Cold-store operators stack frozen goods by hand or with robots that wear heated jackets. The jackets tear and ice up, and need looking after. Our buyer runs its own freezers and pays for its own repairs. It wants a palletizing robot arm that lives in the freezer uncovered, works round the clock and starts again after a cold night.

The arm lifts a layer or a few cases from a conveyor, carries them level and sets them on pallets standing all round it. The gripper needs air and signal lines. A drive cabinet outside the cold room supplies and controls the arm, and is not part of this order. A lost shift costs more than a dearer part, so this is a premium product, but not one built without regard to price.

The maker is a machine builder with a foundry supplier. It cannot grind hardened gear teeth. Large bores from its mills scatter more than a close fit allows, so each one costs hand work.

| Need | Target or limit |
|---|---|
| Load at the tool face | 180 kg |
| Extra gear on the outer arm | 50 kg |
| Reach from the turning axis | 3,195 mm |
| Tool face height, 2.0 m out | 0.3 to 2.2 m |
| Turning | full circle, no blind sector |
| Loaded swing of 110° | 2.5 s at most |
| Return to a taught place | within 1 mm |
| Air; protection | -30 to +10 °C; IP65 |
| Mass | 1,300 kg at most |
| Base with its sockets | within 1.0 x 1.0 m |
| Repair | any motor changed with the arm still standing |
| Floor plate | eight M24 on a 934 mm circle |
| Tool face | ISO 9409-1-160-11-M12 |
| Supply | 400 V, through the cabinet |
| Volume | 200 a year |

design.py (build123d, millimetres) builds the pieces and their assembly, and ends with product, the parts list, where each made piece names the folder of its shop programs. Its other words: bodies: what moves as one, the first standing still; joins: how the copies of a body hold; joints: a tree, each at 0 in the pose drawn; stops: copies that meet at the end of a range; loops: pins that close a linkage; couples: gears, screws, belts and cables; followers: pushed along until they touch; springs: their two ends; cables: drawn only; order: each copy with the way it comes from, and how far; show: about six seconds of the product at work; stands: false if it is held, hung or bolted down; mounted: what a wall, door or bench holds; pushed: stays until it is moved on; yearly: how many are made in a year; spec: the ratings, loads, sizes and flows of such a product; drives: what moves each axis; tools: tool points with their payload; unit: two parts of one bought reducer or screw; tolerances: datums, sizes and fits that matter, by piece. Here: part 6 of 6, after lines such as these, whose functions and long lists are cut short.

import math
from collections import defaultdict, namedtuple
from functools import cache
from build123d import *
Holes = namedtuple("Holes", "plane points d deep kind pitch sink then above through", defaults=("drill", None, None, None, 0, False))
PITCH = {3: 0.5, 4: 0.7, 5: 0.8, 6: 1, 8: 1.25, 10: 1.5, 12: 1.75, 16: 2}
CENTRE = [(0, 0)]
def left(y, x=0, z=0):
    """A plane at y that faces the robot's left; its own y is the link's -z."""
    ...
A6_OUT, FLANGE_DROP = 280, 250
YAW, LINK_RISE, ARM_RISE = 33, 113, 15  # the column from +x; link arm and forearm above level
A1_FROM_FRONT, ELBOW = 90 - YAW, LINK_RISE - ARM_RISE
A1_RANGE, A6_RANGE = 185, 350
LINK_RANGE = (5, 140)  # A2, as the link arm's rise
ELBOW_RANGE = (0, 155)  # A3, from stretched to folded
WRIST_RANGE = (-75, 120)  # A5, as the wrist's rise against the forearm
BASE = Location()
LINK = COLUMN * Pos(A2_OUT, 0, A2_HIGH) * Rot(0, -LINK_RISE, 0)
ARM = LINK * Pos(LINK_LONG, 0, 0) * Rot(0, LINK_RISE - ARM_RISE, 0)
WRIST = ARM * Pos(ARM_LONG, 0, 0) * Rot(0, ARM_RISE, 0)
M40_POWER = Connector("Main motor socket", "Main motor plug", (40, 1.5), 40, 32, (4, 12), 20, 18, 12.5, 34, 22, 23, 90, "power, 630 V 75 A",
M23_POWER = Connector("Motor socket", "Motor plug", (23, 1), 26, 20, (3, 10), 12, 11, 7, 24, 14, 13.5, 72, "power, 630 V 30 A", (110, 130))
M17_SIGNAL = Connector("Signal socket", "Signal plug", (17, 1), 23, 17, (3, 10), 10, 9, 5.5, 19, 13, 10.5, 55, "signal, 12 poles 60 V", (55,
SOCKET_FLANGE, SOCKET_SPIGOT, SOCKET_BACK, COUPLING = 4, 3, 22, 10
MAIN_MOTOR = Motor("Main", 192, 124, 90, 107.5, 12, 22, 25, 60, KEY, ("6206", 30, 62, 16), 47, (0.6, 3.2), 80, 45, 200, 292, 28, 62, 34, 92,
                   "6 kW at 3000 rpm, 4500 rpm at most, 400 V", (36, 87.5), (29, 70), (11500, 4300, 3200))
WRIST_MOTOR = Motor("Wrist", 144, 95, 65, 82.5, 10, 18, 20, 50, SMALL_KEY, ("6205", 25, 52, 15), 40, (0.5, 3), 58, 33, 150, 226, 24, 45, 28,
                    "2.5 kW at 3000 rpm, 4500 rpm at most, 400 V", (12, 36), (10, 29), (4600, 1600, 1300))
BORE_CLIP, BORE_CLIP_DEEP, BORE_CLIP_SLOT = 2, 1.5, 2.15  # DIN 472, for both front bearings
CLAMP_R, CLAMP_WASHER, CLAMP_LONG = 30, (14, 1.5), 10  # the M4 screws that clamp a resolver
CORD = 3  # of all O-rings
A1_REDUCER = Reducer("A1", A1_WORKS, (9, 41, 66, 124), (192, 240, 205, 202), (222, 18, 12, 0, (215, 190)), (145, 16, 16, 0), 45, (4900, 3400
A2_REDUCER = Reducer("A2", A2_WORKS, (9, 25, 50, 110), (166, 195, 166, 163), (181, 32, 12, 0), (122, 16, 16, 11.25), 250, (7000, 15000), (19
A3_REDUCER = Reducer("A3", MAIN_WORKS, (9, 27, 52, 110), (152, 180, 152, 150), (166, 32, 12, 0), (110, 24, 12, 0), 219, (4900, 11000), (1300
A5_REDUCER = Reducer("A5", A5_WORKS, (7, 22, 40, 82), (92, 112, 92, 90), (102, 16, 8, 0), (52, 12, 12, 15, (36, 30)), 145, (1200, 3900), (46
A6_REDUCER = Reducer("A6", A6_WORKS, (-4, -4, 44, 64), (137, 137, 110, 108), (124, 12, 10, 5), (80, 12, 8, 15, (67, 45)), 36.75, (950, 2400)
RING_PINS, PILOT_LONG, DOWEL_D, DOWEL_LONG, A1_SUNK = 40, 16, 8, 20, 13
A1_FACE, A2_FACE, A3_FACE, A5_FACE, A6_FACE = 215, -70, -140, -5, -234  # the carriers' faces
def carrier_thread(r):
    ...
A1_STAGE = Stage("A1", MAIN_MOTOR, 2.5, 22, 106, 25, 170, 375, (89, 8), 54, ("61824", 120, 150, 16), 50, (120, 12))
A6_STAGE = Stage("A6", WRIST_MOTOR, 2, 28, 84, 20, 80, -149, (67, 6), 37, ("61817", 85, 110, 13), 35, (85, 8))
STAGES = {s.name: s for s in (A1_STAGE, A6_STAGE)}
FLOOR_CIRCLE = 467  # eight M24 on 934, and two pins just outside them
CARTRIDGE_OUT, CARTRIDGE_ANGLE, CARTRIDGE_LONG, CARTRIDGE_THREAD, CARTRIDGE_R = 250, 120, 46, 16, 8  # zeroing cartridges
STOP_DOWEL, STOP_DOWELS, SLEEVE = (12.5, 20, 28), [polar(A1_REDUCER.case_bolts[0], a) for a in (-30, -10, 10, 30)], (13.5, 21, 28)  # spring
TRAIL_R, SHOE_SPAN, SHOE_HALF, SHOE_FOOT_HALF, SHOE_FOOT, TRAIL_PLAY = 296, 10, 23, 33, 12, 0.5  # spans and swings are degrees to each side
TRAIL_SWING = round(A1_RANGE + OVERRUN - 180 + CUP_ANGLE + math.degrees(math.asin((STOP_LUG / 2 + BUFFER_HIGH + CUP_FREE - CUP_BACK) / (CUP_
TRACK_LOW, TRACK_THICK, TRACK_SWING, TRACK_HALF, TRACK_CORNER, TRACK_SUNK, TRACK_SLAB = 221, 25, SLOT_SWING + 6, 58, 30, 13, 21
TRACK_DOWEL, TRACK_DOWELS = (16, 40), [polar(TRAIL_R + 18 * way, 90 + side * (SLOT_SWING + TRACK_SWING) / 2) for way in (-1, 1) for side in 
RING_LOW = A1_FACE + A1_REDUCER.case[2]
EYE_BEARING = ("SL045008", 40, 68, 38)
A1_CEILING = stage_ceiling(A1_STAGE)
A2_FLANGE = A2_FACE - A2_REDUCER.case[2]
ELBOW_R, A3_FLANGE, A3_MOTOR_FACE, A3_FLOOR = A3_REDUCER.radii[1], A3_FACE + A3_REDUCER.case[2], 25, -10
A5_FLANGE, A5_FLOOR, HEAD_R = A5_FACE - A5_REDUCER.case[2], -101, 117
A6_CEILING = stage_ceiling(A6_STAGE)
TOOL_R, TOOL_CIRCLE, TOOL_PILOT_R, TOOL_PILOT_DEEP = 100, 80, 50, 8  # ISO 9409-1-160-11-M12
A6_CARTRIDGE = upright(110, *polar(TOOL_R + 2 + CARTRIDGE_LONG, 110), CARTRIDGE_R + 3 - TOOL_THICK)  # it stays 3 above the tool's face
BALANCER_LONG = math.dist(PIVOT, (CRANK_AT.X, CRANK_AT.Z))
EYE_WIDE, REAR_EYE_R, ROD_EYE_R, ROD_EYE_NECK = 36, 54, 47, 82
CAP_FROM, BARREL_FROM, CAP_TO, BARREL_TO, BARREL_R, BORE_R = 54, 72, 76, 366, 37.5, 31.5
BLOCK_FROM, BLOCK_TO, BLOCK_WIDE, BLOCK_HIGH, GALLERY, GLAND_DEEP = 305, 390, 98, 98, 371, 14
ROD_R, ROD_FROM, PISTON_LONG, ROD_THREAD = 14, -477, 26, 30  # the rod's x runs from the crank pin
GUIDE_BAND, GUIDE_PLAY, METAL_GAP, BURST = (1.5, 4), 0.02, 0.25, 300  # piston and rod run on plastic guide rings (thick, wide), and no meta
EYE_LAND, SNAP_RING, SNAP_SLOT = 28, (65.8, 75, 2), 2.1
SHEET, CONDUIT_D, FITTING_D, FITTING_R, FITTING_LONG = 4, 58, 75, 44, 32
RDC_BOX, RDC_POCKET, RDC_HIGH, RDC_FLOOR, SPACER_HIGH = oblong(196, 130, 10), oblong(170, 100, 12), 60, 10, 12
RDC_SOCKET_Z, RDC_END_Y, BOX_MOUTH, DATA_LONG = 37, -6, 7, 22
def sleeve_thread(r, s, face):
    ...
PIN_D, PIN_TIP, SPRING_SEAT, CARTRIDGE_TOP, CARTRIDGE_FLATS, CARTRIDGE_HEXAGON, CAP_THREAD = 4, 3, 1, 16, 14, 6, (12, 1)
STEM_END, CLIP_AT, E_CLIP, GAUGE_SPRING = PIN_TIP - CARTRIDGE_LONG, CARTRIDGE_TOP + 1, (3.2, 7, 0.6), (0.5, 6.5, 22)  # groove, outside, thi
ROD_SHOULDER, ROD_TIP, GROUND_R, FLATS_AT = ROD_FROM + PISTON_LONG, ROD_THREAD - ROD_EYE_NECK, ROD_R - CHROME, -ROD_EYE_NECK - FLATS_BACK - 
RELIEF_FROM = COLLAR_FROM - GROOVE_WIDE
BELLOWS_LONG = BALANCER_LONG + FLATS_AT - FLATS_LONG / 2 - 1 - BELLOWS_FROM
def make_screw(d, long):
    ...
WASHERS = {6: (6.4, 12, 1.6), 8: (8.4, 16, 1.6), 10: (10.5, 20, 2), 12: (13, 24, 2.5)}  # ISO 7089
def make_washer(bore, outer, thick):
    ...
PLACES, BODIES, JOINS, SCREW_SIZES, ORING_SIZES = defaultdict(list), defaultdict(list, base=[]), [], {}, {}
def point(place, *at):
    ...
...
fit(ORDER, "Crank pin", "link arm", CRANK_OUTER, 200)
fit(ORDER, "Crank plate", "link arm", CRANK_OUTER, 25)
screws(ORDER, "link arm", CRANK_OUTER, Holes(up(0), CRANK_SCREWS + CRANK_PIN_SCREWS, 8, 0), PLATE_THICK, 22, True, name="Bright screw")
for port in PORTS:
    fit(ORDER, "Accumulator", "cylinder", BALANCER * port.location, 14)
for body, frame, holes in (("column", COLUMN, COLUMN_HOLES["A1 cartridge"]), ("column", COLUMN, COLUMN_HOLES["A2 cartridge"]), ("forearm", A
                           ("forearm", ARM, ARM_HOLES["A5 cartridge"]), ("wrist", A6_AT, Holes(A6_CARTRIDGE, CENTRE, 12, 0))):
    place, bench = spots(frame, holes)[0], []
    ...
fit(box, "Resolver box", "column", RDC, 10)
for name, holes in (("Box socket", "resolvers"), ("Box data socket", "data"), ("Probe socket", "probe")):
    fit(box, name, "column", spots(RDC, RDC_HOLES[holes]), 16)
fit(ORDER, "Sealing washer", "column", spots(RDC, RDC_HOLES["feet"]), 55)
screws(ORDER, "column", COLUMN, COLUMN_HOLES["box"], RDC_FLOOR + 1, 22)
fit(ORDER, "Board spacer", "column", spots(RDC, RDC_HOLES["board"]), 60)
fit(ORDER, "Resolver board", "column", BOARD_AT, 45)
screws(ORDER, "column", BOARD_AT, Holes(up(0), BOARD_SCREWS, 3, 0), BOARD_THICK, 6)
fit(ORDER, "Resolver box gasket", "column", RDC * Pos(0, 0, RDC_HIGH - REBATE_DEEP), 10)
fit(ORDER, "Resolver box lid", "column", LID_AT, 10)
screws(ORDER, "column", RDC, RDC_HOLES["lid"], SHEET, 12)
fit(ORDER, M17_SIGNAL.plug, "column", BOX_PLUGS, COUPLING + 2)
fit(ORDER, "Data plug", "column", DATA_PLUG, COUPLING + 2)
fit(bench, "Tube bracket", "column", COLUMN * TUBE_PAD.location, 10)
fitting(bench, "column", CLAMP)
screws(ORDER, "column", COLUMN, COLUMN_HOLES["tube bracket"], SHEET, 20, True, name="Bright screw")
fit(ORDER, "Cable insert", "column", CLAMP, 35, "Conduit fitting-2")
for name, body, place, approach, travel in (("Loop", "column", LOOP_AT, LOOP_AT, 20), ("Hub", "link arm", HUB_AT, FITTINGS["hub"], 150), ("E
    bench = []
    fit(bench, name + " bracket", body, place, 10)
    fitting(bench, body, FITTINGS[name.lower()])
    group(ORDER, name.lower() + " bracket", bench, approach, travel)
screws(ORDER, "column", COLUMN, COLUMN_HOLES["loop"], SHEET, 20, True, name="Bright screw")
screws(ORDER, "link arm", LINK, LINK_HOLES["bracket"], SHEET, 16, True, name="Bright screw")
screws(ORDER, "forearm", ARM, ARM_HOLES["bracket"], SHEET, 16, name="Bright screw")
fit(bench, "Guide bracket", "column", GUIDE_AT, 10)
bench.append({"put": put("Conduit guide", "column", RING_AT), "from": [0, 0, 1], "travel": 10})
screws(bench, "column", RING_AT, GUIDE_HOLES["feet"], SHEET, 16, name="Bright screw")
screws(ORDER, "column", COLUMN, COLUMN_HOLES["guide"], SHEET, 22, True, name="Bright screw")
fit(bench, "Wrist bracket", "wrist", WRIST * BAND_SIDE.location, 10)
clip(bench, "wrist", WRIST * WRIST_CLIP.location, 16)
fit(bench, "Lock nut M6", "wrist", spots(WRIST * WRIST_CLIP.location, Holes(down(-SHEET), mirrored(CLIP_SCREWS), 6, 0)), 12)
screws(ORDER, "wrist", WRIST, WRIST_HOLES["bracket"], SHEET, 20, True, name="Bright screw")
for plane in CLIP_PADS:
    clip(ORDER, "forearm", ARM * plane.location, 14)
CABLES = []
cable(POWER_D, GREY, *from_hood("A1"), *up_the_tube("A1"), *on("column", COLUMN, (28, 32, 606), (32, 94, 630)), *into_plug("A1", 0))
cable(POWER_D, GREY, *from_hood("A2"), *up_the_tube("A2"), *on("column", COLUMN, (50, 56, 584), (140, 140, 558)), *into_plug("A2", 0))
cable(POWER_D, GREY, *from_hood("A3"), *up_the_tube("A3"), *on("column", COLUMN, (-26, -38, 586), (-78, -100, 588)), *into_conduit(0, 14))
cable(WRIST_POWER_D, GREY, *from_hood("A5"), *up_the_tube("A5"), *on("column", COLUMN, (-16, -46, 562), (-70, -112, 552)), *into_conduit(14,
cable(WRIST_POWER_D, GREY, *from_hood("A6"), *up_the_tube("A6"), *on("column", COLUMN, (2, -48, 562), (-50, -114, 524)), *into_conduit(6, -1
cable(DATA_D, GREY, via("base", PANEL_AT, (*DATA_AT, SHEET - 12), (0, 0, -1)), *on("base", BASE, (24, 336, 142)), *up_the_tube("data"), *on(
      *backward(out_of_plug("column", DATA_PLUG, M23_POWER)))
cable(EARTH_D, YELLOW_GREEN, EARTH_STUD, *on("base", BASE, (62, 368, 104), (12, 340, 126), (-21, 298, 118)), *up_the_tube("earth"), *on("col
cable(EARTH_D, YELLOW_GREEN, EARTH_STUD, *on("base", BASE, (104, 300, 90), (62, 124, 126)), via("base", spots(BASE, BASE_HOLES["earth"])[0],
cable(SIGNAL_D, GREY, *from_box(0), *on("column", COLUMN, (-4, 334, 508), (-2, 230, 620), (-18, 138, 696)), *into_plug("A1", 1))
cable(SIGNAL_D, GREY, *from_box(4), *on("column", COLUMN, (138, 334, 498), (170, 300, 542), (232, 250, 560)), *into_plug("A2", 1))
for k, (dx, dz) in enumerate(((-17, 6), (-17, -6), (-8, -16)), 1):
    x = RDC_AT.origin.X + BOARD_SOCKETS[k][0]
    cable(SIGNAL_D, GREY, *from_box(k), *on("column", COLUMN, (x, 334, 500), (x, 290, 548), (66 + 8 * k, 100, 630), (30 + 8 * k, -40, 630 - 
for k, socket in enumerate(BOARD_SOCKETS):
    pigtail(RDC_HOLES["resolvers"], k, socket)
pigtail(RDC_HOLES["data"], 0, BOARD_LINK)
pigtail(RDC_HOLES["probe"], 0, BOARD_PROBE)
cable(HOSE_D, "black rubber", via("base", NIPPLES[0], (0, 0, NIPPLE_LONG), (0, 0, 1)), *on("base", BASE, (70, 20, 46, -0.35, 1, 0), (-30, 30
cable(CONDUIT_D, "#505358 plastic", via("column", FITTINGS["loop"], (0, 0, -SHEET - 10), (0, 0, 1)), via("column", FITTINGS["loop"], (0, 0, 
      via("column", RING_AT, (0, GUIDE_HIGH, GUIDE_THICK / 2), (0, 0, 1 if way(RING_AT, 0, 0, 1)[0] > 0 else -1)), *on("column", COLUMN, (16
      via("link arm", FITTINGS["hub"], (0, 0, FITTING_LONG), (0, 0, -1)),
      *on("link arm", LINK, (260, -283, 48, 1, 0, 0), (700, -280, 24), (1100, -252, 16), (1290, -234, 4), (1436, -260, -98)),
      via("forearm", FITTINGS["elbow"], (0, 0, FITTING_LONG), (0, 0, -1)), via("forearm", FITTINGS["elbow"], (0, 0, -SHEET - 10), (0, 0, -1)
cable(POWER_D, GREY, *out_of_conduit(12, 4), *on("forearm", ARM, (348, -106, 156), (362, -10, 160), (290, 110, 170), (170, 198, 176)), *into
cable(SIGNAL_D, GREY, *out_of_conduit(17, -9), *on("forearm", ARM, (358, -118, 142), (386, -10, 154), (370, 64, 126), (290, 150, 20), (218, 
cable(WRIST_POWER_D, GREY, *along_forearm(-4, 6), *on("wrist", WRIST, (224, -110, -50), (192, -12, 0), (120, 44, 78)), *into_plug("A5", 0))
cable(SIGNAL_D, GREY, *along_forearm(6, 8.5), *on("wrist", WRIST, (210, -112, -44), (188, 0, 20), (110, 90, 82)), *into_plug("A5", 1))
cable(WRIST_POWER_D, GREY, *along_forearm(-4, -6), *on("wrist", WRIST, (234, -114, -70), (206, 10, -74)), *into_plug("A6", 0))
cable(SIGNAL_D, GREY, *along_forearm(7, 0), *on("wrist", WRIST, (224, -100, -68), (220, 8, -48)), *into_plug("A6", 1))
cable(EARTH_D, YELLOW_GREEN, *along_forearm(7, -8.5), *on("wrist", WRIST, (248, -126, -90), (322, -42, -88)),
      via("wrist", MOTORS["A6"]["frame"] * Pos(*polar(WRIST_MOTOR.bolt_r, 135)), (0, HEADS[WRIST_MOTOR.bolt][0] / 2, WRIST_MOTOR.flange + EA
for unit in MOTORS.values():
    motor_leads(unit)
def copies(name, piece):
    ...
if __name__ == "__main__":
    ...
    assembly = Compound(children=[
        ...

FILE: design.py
        *copies("Screw M8x30", make_screw(8, 30)),  # Screw M8x30
        *copies("Screw M8x35", make_screw(8, 35)),  # Screw M8x35
        *copies("Screw M10x35", make_screw(10, 35)),  # Screw M10x35
        *copies("Screw M10x70", make_screw(10, 70)),  # Screw M10x70
        *copies("Screw M12x30", make_screw(12, 30)),  # Screw M12x30
        *copies("Screw M12x35", make_screw(12, 35)),  # Screw M12x35
        *copies("Screw M12x40", make_screw(12, 40)),  # Screw M12x40
        *copies("Screw M12x45", make_screw(12, 45)),  # Screw M12x45
        *copies("Screw M16x45", make_screw(16, 45)),  # Screw M16x45
        *copies("Screw M16x65", make_screw(16, 65)),  # Screw M16x65
        *copies("Tie screw M5x226", make_screw(5, 226)),  # Tie screw M5x226
        *copies("Tie screw M6x290", make_screw(6, 290)),  # Tie screw M6x290
        *copies("Washer M6", make_washer(*WASHERS[6])),  # Washer M6
        *copies("Washer M8", make_washer(*WASHERS[8])),  # Washer M8
        *copies("Washer M10", make_washer(*WASHERS[10])),  # Washer M10
        *copies("Washer M12", make_washer(*WASHERS[12])),  # Washer M12
    ])

ORANGE, BLACK, STEEL = "#f08c3e paint", "#2b2c2e paint", "steel"
IRON, A356, S355, S235, CRMO, CASE_STEEL = "ductile iron", "aluminium A356", "structural steel S355", "mild steel S235", "alloy steel 42CrMo4", "case-hardening steel 16MnCr5"
AL6061, STAINLESS = "aluminium 6061-T6", "stainless steel 303"


def made(material, finish, *names, **more):
    return {name: {"folder": name.lower().replace(" ", "_"), "material": material, "finish": finish, **more} for name in names}


def bought(what, finish, material, grams, **more):
    return {"bought": what, "finish": finish, "material": material, "grams": grams, **more}


def thread(male, d, pitch, start, end):
    return {"male": male, "d": d, "pitch": pitch, "from": list(start), "to": list(end)}


def stud(d, pitch, long, top=0):
    return [thread(True, d, pitch, (0, 0, top), (0, 0, -long))]


def tapped(holes):
    return [thread(False, holes.d, PITCH[holes.d], point(place), point(place, 0, 0, -holes.deep)) for place in spots(BASE, holes)]


def rings(name, kind, size):
    """A bearing's two rings; the rolling elements count with the outer one."""
    number, d, outer, wide = size
    what, grams = f"{kind} {number}, {d} x {outer} x {wide}, clearance C3, for -40 C", 0.0045 * (outer ** 2 - d ** 2) * wide
    return {name + " inner ring": bought(what, STEEL, STEEL, round(0.3 * grams)), name + " outer ring": bought(what, STEEL, STEEL, round(0.7 * grams))}


def motor_pieces(m):
    part, (number, d, outer, wide), (stator, rotor, brake) = (lambda name: f"{m.name} motor {name}"), m.bearing, m.grams
    kit, stop = (f"frameless servo motor {m.rating}, {m.torque[0]} Nm {m.amps[0]} A at standstill, {m.torque[1]} Nm {m.amps[1]} A for seconds, with temperature sensor",
                 f"spring-applied holding brake 24 V 1 A, {1.5 * m.torque[0]:g} Nm")
    return {**made(AL6061, BLACK, part("flange"), part("housing"), part("lid")), **made(AL6061, "aluminium", part("shield")), **made(CRMO, STEEL, part("shaft")),
            part("stator"): bought(kit, "copper", STEEL, stator), part("rotor"): bought(kit, STEEL, STEEL, rotor),
            part("brake"): bought(stop, "blackened steel", STEEL, round(0.85 * brake)), part("brake disc"): bought(stop, STEEL, STEEL, round(0.15 * brake)),
            part("wave washer"): bought(f"wave washer {outer - 11} x {outer - 1} x {m.wave[0]}, four waves, {m.wave[1]} high when free", STEEL, "spring steel", 4, flexible=True),
            part("bore clip"): bought(f"circlip DIN 472 {outer} x {BORE_CLIP}", "blackened steel", "spring steel", 11, flexible=True),
            part("circlip"): bought(f"circlip DIN 471 {m.brake_d} x {m.circlip[1]}", "blackened steel", "spring steel", 3, flexible=True),
            part("seal"): bought(f"lip seal {d} x {m.seal_d} x 7, cold-grade NBR", "black rubber", "rubber NBR", 8),
            **rings("Bearing " + number, "ball bearing", m.bearing)}


def reducer_pieces(r):
    """One bought unit; its mass is shared among its parts."""
    w, stage = r.works, STAGES.get(r.name)
    what = f"{'hollow ' * bool(stage)}cycloidal reducer {r.name}, {r.rated[0]} Nm, with main bearings for {r.rated[1]} Nm of tilt"
    (case, drive_in), (carrier, ring_grams, disc, crank) = r.grams, w.grams
    share = lambda grams, finish=STEEL, **more: bought(what, finish, STEEL, grams, **more)
    case_threads = {"threads": tapped(Holes(A6_CARTRIDGE, CENTRE, 12, CARTRIDGE_THREAD + 4))} if r is A6_REDUCER else {}
    pieces = {r.name + " reducer case": share(case, BLACK if r is A6_REDUCER else ORANGE, **case_threads),
              r.name + " reducer carrier": share(carrier, "blackened steel", threads=tapped(carrier_thread(r))),
              w.name + " reducer bearing": share(ring_grams), w.name + " reducer disc": share(disc), w.name + " reducer crankshaft": share(crank),
              w.name + " reducer seal": bought(what, "black rubber", "rubber NBR", w.carrier_r // 3)}
    if r is A2_REDUCER:
        pieces["A2 reducer input bearing"] = share(30)
    if stage:
        return {**pieces, r.name + " reducer input sleeve": share(drive_in, threads=tapped(sleeve_thread(r, stage, A1_FACE if r is A1_REDUCER else A6_FACE))),
                **rings("Bearing " + stage.bearing[0], "thin ball bearing", stage.bearing),
                r.name + " tube seal": bought(f"lip seal {2 * stage.tube_r} x {stage.seal[0]} x {stage.seal[1]}, cold-grade NBR", "black rubber", "rubber NBR", 40)}
    return {**pieces, r.name + " input gear": share(drive_in)}


def connector_pieces(c):
    (d, pitch), what = c.thread, f"M{c.thread[0]} {c.rating}, keyed"
    return {c.socket: bought(f"angled flange receptacle {what}, swivelling, with its O-ring", "nickel", "zinc", c.grams[0], threads=[thread(True, d, pitch, (c.mouth, 0, c.high), (c.mouth + COUPLING, 0, c.high))]),
            c.plug: bought(f"cable plug {what}, with cord grip", "nickel", "zinc", c.grams[1], threads=[thread(False, d, pitch, (0, 0, 0), (0, 0, COUPLING))])}


def hinge(name, on, moves, place, limits=None):
    return {"name": name, "type": "hinge", "on": on, "moves": moves, "at": point(place), "axis": way(place, 0, 0, 1), **({"range": list(limits)} if limits else {})}


def drive(axis, r, speed):
    """Rated and peak torque are the lesser of what the motor gives through its gearing and what the reducer bears."""
    m, stage = MOTORS[axis]["size"], STAGES.get(axis)
    rated, peak = (0.8 * torque * r.ratio * (stage.wheel / stage.pinion if stage else 1) for torque in m.torque)
    return {"joint": axis, "by": [MOTORS[axis]["stator"], MOTORS[axis]["rotor"]], "rated": round(min(rated, r.rated[0])), "peak": round(min(peak, 2.5 * r.rated[0])), "speed": speed, "brake": True}


def pallet_pose(turn, rise, forearm, spin):
    """A place in the stacking cycle: A5 keeps the flange level."""
    a2, a3 = LINK_RISE - rise, rise - forearm - LINK_RISE + ARM_RISE
    return {"A1": turn, "A2": a2, "A3": a3, "A5": -a2 - a3, "A6": spin}


RESOLVER, GAUGE, VALVE = "resolver, size 21, 7 V 10 kHz, 100 + j140 ohm", "pressure gauge 63, 0 to 400 bar, M12 x 1.5 with face seal", "test coupling M10 x 1 with face seal and cap"
FITTING, BUFFER, BREATHER = "conduit fitting M75 x 1.5 with lock nut", "polyurethane buffer 50 x 32, M10", "breather filter M10 x 1 with rain cap"
SCREW_FINISH = {"Screw": "blackened steel", "Bright screw": "zinc steel", "Painted screw": ORANGE}

product = {
    "name": "Palletizing robot for freezers, 180 kg, 3195 mm",
    "yearly": 200,
    "pieces": {
        **made(IRON, BLACK, "Base"),
        **made(IRON, ORANGE, "Column", "Link arm"),
        **made(A356, ORANGE, "Forearm", "Wrist housing"),
        **made(CRMO, ORANGE, "Stop piece"),
        **made(S355, BLACK, "Stop track"),
        **made(S355, "blackened steel", "A1 cable tube", "A6 cable tube"),
        **made(CRMO, "blackened steel", "Tool flange", "Pivot pin", "Crank pin"),
        **made(CRMO, "zinc steel", "Trailing stop"),
        **made("stainless steel 304", "stainless steel", "Crush cup"),  # annealed; it stays ductile in the cold
        **made(CASE_STEEL, STEEL, "A1 pinion", "A6 pinion", "A1 centre gear", "A6 centre gear"),
        **made(S355, BLACK, "Cylinder head", "Cylinder barrel", "Cylinder cap", "Rear eye"),  # in the cold-tough quality, 27 J at -50 C
        **made(S355, BLACK, "Rod eye"),
        **made(S355, "blackened steel", "Crank spacer"),
        **made(IRON, "blackened steel", "Cylinder gland"),
        **made(IRON, STEEL, "Piston"),
        **made(CRMO, "chrome", "Piston rod", threads=[thread(True, 20, 1.5, (0, 0, ROD_FROM + 1), (0, 0, RELIEF_FROM)), thread(True, 24, 2, (0, 0, 4 - ROD_EYE_NECK), (0, 0, ROD_TIP))]),
        **made(STAINLESS, "stainless steel", "Zeroing cartridge", threads=stud(12, 1.75, CARTRIDGE_THREAD, -3) + [thread(True, *CAP_THREAD, (0, 0, CARTRIDGE_HEXAGON + 2), (0, 0, CARTRIDGE_TOP))]),
        **made(STAINLESS, "stainless steel", "Gauge pin"),
        **made(S235, BLACK, "Pivot plate", "Crank plate", "Loop bracket", "Guide bracket", "Hub bracket", "Elbow bracket", "Wrist bracket", "Tube bracket", "Base bracket", "Cable clip", "Connector panel"),
        **made("acetal (POM)", "black plastic", "Conduit guide"),
        **made("foam", "black rubber", "Panel gasket"),  # closed-cell EPDM
        **made("rubber EPDM", "black rubber", "Resolver box gasket"),
        **made(AL6061, BLACK, "Resolver box", "Resolver box lid"),
        **made("FR4", "green plastic", "Resolver board"),
        **motor_pieces(MAIN_MOTOR), **motor_pieces(WRIST_MOTOR),
        **{name: piece for r in (A1_REDUCER, A2_REDUCER, A3_REDUCER, A5_REDUCER, A6_REDUCER) for name, piece in reducer_pieces(r).items()},
        "Resolver stator": bought(RESOLVER, "copper", STEEL, 160),
        "Resolver rotor": bought(RESOLVER, STEEL, STEEL, 70),
        "Resolver screw": bought(f"screw M4 x {CLAMP_LONG} with captive washer {CLAMP_WASHER[0]}", "zinc steel", STEEL, 3.5, threads=stud(4, PITCH[4], CLAMP_LONG - CLAMP_WASHER[1])),
        **connector_pieces(M40_POWER), **connector_pieces(M23_POWER), **connector_pieces(M17_SIGNAL),
        "Key": bought("parallel key DIN 6885 A 8 x 7 x 32", STEEL, STEEL, 13),
        "Small key": bought("parallel key DIN 6885 A 6 x 6 x 32", STEEL, STEEL, 9),
        "Brake key": bought("parallel key DIN 6885 A 8 x 7 x 22", STEEL, STEEL, 9),
        "End washer": bought("shaft end washer 8.4 x 32 x 4", "blackened steel", STEEL, 23),
        "Lock washer": bought("serrated safety washer 8.4 x 13 x 0.8", "blackened steel", STEEL, 0.5),
        "Sealing washer": bought("bonded sealing washer 8.7 x 14 x 1", "zinc steel", STEEL, 0.7),
        "Panel spacer": bought("spacer ring 6.4 x 12 x 3.5", "zinc steel", STEEL, 2),
        "Piston seal": bought("polyurethane U-cup piston seal 63 x 53 x 7, 400 bar, for -40 C", "black rubber", "TPU", 7),
        "Rod seal": bought("polyurethane U-cup rod seal 28 x 36 x 6, 400 bar, for -40 C", "black rubber", "TPU", 3),
        "Piston guide ring": bought("split guide ring 63 x 60 x 4, bronze-filled", "brown plastic", "PTFE", 3, flexible=True),
        "Rod guide ring": bought("split guide ring 28 x 31 x 4, bronze-filled", "brown plastic", "PTFE", 2, flexible=True),
        "Breather": bought(BREATHER, "nickel", "brass", 20, threads=stud(10, 1, 8)),
        "Breather cap": bought(BREATHER, "yellow plastic", "PA6", 2),
        "Hose nipple": bought("hose fitting with taper thread M18 x 1.5, for a hose of 12", "zinc steel", STEEL, 60, threads=stud(18, 1.5, 10)),
        "Tube grommet": bought("edge ring for a bore of 92", "black rubber", "rubber NBR", 18),
        **rings("Eye bearing", "sealed roller bearing", EYE_BEARING),
        "Eye snap ring": bought("circlip WRE 68 for a bearing's outer ring, {} x {} x {}".format(*SNAP_RING), "blackened steel", "spring steel", 15, flexible=True),
        "Accumulator": bought("diaphragm accumulator 1 l 330 bar, M18 x 1.5 with face seal, for -40 C", "#62666b paint", STEEL, 4300, threads=stud(18, 1.5, 12)),
        "Gauge": bought(GAUGE, "chrome", "stainless steel", 190, threads=stud(12, 1.5, 10)),
        "Gauge dial": bought(GAUGE, "white paint", "aluminium", 10),
        "Gauge needle": bought(GAUGE, "black paint", "aluminium", 1),
        "Valve": bought(VALVE, "zinc steel", STEEL, 35, threads=stud(10, 1, 8)),
        "Valve cap": bought(VALVE, "yellow plastic", "PA6", 3),
        "Bursting disc": bought(f"bursting disc {BURST} bar, in a holder M10 x 1 with face seal", "stainless steel", "stainless steel", 22, threads=stud(10, 1, 8)),
        "Oil plug": bought("magnetic taper plug DIN 906 M18 x 1.5", "zinc steel", STEEL, 18, threads=stud(18, 1.5, 10)),
        "Grease nipple": bought("grease nipple DIN 71412 M6", "zinc steel", STEEL, 4, threads=stud(6, 1, 5)),
        "Bellows": bought("rod bellows 97 to 28, stroke 265, with a vent hole", "black rubber", "silicone", 60),
        "Large band": bought("band clip 101", "stainless steel", "stainless steel", 13),
        "Small band": bought("band clip 32", "stainless steel", "stainless steel", 5),
        "Buffer": bought(BUFFER, "white plastic", "TPU", 90, threads=stud(10, 1.5, 15)),
        "Painted buffer": bought(BUFFER, ORANGE, "TPU", 90, threads=stud(10, 1.5, 15)),
        "Sealing cap": bought("sealing cap 80 x 10", "black rubber", "rubber NBR", 40),
        "Conduit fitting": bought(FITTING, "black plastic", "PA6", 130, threads=stud(FITTING_D, 1.5, 14)),
        "Conduit fitting nut": bought(FITTING, "black plastic", "PA6", 25, threads=[thread(False, FITTING_D, 1.5, (0, 0, 0), (0, 0, 8))]),
        "Cable insert": bought("slit cable grommet for the fitting M75, seven holes", "black rubber", "rubber NBR", 65),
        "Gauge spring": bought("compression spring {} x {} x {}, 7 coils".format(*GAUGE_SPRING), "stainless steel", "stainless steel", 0.3),
        "Cartridge cap": bought("screw cap M12 x 1", "aluminium", "aluminium", 3, threads=[thread(False, *CAP_THREAD, (0, 0, CARTRIDGE_HEXAGON), (0, 0, CARTRIDGE_TOP + 2))]),
        "Box socket": bought(f"panel receptacle M17 {M17_SIGNAL.rating}, keyed, with O-ring and pigtail", "nickel", "zinc", 35,
                             threads=stud(16, 1.5, 10) + [thread(True, *M17_SIGNAL.thread, (0, 0, BOX_MOUTH), (0, 0, BOX_MOUTH + COUPLING))]),
        "Probe socket": bought("panel receptacle, 4 poles 24 V, keyed, with O-ring, cap and pigtail", "nickel", "zinc", 40, threads=stud(16, 1.5, 10)),
        "Board spacer": bought("hexagon spacer M3 x 12, male and female", "brass", "brass", 2, threads=stud(3, 0.5, 5) + [thread(False, 3, 0.5, (0, 0, SPACER_HIGH), (0, 0, SPACER_HIGH - 7))]),

        "Motor connector": bought("heavy-duty connector 24B, five motor modules 690 V 70 A, keyed, with sealed rear hood and cable grommets, IP65", "grey paint", "aluminium", 450),
        "Data socket": bought("panel receptacle M23, 12 sockets 24 V, keyed, with O-ring and potted back", "nickel", "zinc", 60, threads=stud(20, 1.5, 12)),
        "Box data socket": bought("panel receptacle M23, 12 pins 24 V, keyed, with O-ring and pigtail", "nickel", "zinc", 60,
                                  threads=stud(20, 1.5, 12) + [thread(True, *M23_POWER.thread, (0, 0, DATA_LONG - COUPLING), (0, 0, DATA_LONG))]),
        "Data plug": bought("cable plug M23, 12 poles 24 V, keyed, with cord grip", "nickel", "zinc", 110, threads=[thread(False, *M23_POWER.thread, (0, 0, 0), (0, 0, COUPLING))]),
        "Dowel": bought(f"slotted spring pin ISO 8752 {DOWEL_D} x {DOWEL_LONG}", "blackened steel", "spring steel", 4),
        "Stop dowel": bought("slotted spring pin ISO 8752 {1} x {2}".format(*STOP_DOWEL), "blackened steel", "spring steel", 40),
        "Track dowel": bought("hardened dowel pin ISO 8734 {} m6 x {}".format(*TRACK_DOWEL), STEEL, STEEL, 62),
        "Shear sleeve": bought("slotted spring pin ISO 8752 {1} x {2}".format(*SLEEVE), "blackened steel", "spring steel", 42),
        "Pull dowel": bought(f"dowel pin with pulling thread ISO 8735 {DOWEL_D} m6 x {DOWEL_LONG}", STEEL, STEEL, 7),
        "E-clip": {"bought": f"DIN6799 {E_CLIP[0]}"},
        "Lock nut M6": {"bought": "ISO7040 M6"},
        "Nut M8": {"bought": "ISO4032 M8"},
        **{f"Washer M{d}": {"bought": f"ISO7089 M{d}"} for d in WASHERS},
        **{name: {"bought": f"ISO4762 M{d}x{long}", "finish": SCREW_FINISH[name.rpartition(" ")[0]]} for name, (d, long) in SCREW_SIZES.items() if "Tie" not in name},
        **{name: bought(f"tie screw M{d} x {long}, 8.8", "blackened steel", STEEL, round(0.0062 * d * d * long), threads=stud(d, PITCH[d], long, 20 - long))
           for name, (d, long) in SCREW_SIZES.items() if "Tie" in name},
        **{name: {"bought": f"ORING {bore:g}x{CORD}", "material": "rubber NBR"} for name, bore in ORING_SIZES.items()},
    },
    "bodies": dict(BODIES),
    "joins": JOINS,
    "joints": [
        hinge("A1", "base", "column", Pos(0, 0, RING_LOW), (-A1_RANGE - A1_FROM_FRONT, A1_RANGE - A1_FROM_FRONT)),
        hinge("A2", "column", "link arm", LINK * left(A2_FLANGE).location, (LINK_RISE - LINK_RANGE[1], LINK_RISE - LINK_RANGE[0])),
        hinge("A3", "link arm", "forearm", ARM * left(A3_FLANGE).location, (ELBOW_RANGE[0] - ELBOW, ELBOW_RANGE[1] - ELBOW)),
        hinge("A5", "forearm", "wrist", WRIST * left(A5_FLANGE).location, (-WRIST_RANGE[1] - ARM_RISE, -WRIST_RANGE[0] - ARM_RISE)),
        hinge("A6", "wrist", "flange", A6_AT * Pos(0, 0, 30), (-A6_RANGE, A6_RANGE)),
        # The shoe slides along its arc, and has no pivot of its own
        hinge("A1 trailing stop", "base", "trailing stop", Pos(0, 0, TRACK_LOW + SHOE_FOOT), (-TRAIL_SWING, TRAIL_SWING)),
        hinge("A1 gear", "column", "A1 gear", Pos(0, 0, A1_CEILING)),
        hinge("A6 gear", "wrist", "A6 gear", WRIST * Pos(A6_OUT, 0, A6_CEILING)),
        *[hinge(axis + " rotor", unit["body"], axis + " rotor", unit["frame"] * Pos(0, 0, 100)) for axis, unit in MOTORS.items()],
        hinge("balancer pivot", "column", "cylinder", ACROSS, (-9, 18)),
        {"name": "balancer stroke", "type": "slide", "on": "cylinder", "moves": "rod", "at": point(ALONG, 0, 0, BLOCK_TO), "axis": way(ALONG, 0, 0, 1),
         "range": [CAP_TO - ROD_FROM - BALANCER_LONG, BARREL_TO - ROD_SHOULDER - BALANCER_LONG]},
    ],
    "stops": [{"joint": "balancer stroke", "at": CAP_TO - ROD_FROM - BALANCER_LONG, "between": ["Piston-1", "Cylinder cap-1"]},
              {"joint": "balancer stroke", "at": BARREL_TO - ROD_SHOULDER - BALANCER_LONG, "between": ["Piston-1", "Cylinder gland-1"]},
              *[{"joint": "A1 trailing stop", "at": side * TRAIL_SWING, "between": ["Trailing stop-1", "Stop track-1"]} for side in (-1, 1)]],
    "followers": [{"joint": "A1 trailing stop", "between": [f"Crush cup-{k}", "Painted buffer-1", "Painted buffer-2"], "pushed": True} for k in (1, 2)],
    "loops": [{"between": ["rod", "link arm"], "at": point(ROD_EYE_AT), "axis": way(ACROSS, 0, 0, 1)}],
    "couples": [
        *[{"follows": s.name + " gear", "drive": s.name, "ratio": -r.ratio, "between": [REDUCERS[s.name]["sleeve"], REDUCERS[s.name]["carrier"]], "unit": True}
          for r, s in ((A1_REDUCER, A1_STAGE), (A6_REDUCER, A6_STAGE))],
        *[{"follows": s.name + " rotor", "drive": s.name + " gear", "ratio": -s.wheel / s.pinion, "between": [MOTORS[s.name]["gear"], REDUCERS[s.name]["wheel"]]} for s in STAGES.values()],
        *[{"follows": r.name + " rotor", "drive": r.name, "ratio": r.ratio, "between": [MOTORS[r.name]["gear"], REDUCERS[r.name][part]], "unit": True}
          for r, part in ((A2_REDUCER, "case"), (A3_REDUCER, "crank"), (A5_REDUCER, "crank"))],
    ],
    "springs": [{"copy": "Bellows-1", "from": ["cylinder", point(BELLOWS_AT)], "to": ["rod", point(BELLOWS_AT, 0, 0, BELLOWS_LONG)]}],
    # With 180 kg at its rated centre and 50 kg on the forearm, at full reach; in kNm: holding + a start at the rate of full speed in 0.8 s, against rated and peak.
    #   A1 0 + 10.1 (4.9, 12.2); A3 4.6 + 3.2 (4.9, 12.2); A5 0.8 + 0.6 (1.2, 3.0); A6 0 + 0.7 (0.95, 2.4).
    #   A2 6.0 + 8.5 (7.0, 17.5), after the counterbalance has taken 5.7 of 11.7; its brake holds 13.5 alone.
    # "rated" holds at standstill, and "speed" is each axis's limit. They do not come together: a main motor gives 36 Nm standing and 19 Nm at 3000 rpm for good, and its peak
    #   up to about 3000 rpm; at 4500 rpm its 340 V of back EMF leave it half of that, for seconds. With full load at full reach the controller eases the ramps above two
    #   thirds of the limit, and the cycle's root mean square stays under the rated torque.
    # Tilt on the main bearings in the same case, against their rating: A1 23 (34); A2 12.5 (15), of which the counterbalance gives 4.9; A3 3.4 (11); A5 1.1 (3.9); A6 1.0 (2.4).
    "drives": [drive("A1", A1_REDUCER, 105), drive("A2", A2_REDUCER, 107), drive("A3", A3_REDUCER, 114), drive("A5", A5_REDUCER, 173), drive("A6", A6_REDUCER, 242)],
    "tools": [{"on": "Tool flange-1", "at": point(WRIST, A6_OUT, 0, -FLANGE_DROP), "payload_kg": 180}],
    # Supply, from the cabinet, which is left out:
    #   560 V link, one inverter an axis: 29 A at standstill for A1, A2 and A3, and the inverter's limit is 70 A; 10 A and 29 A for A5 and A6. Motor connector, five modules of 70 A.
    #   24 V 5 A for the five brakes of 1 A, one output each. They share the motor cables.
    #   24 V 0.5 A for the resolver board, with its RS-485 link to the controller. Data socket, data cable and data plug.
    # A1, A2, A3: a power cable 4 x 4 + 2 x 1 mm2 from the module to an M40 plug of 75 A. A5, A6: 4 x 1.5 + 2 x 1 mm2 to an M23 plug of 30 A. Inside, three phases go
    #   to the stator and a pair to the brake.
    # Each resolver and each winding's temperature sensor: a signal cable 4 x 2 x 0.14 mm2 from the motor's M17 plug, which fits no power socket, to its own socket in
    #   the wall of the resolver box. The zeroing probe plugs into the box's capped socket.
    # Earth: 10 mm2 wires from the panel's stud to the base and to the wrist, and the fourth core of each power cable, which earths column, forearm and wrist through their
    #   motors. The link arm has no electric part, and only the conduit touches it.
    # The stop button and the guard circuit act in the cabinet: they cut the inverters' torque and the brakes' 24 V, so that all five brakes close.
    "cables": CABLES,
    "order": ORDER,
    # The stop track is screwed down first; its dowel holes are then reamed through both pieces, and the dowels driven in.
    "tolerances": {"together": [["Base", "Stop track"]]},
    "show": [{"move": pallet_pose(0, 72, -42, 0), "seconds": 1.4},
             {"move": pallet_pose(0, 98, -2, 0), "seconds": 1.0},
             {"move": pallet_pose(-110, 98, -2, 180), "seconds": 1.5},
             {"move": pallet_pose(-110, 42, -32, 180), "seconds": 1.3},
             {"move": pallet_pose(0, LINK_RISE, ARM_RISE, 0), "seconds": 1.8}],
    "stands": False,
    "mounted": ["Base-1"],
    "spec": {"grams": 1093000, "volts": 400, "ip": 65, "mates": [["Tool flange-1", f"PCD {2 * TOOL_CIRCLE}"], ["Base-1", f"PCD {2 * FLOOR_CIRCLE}"]],
             "loads": [{"in": "Cylinder barrel-1", "bar": BURST}]},
}
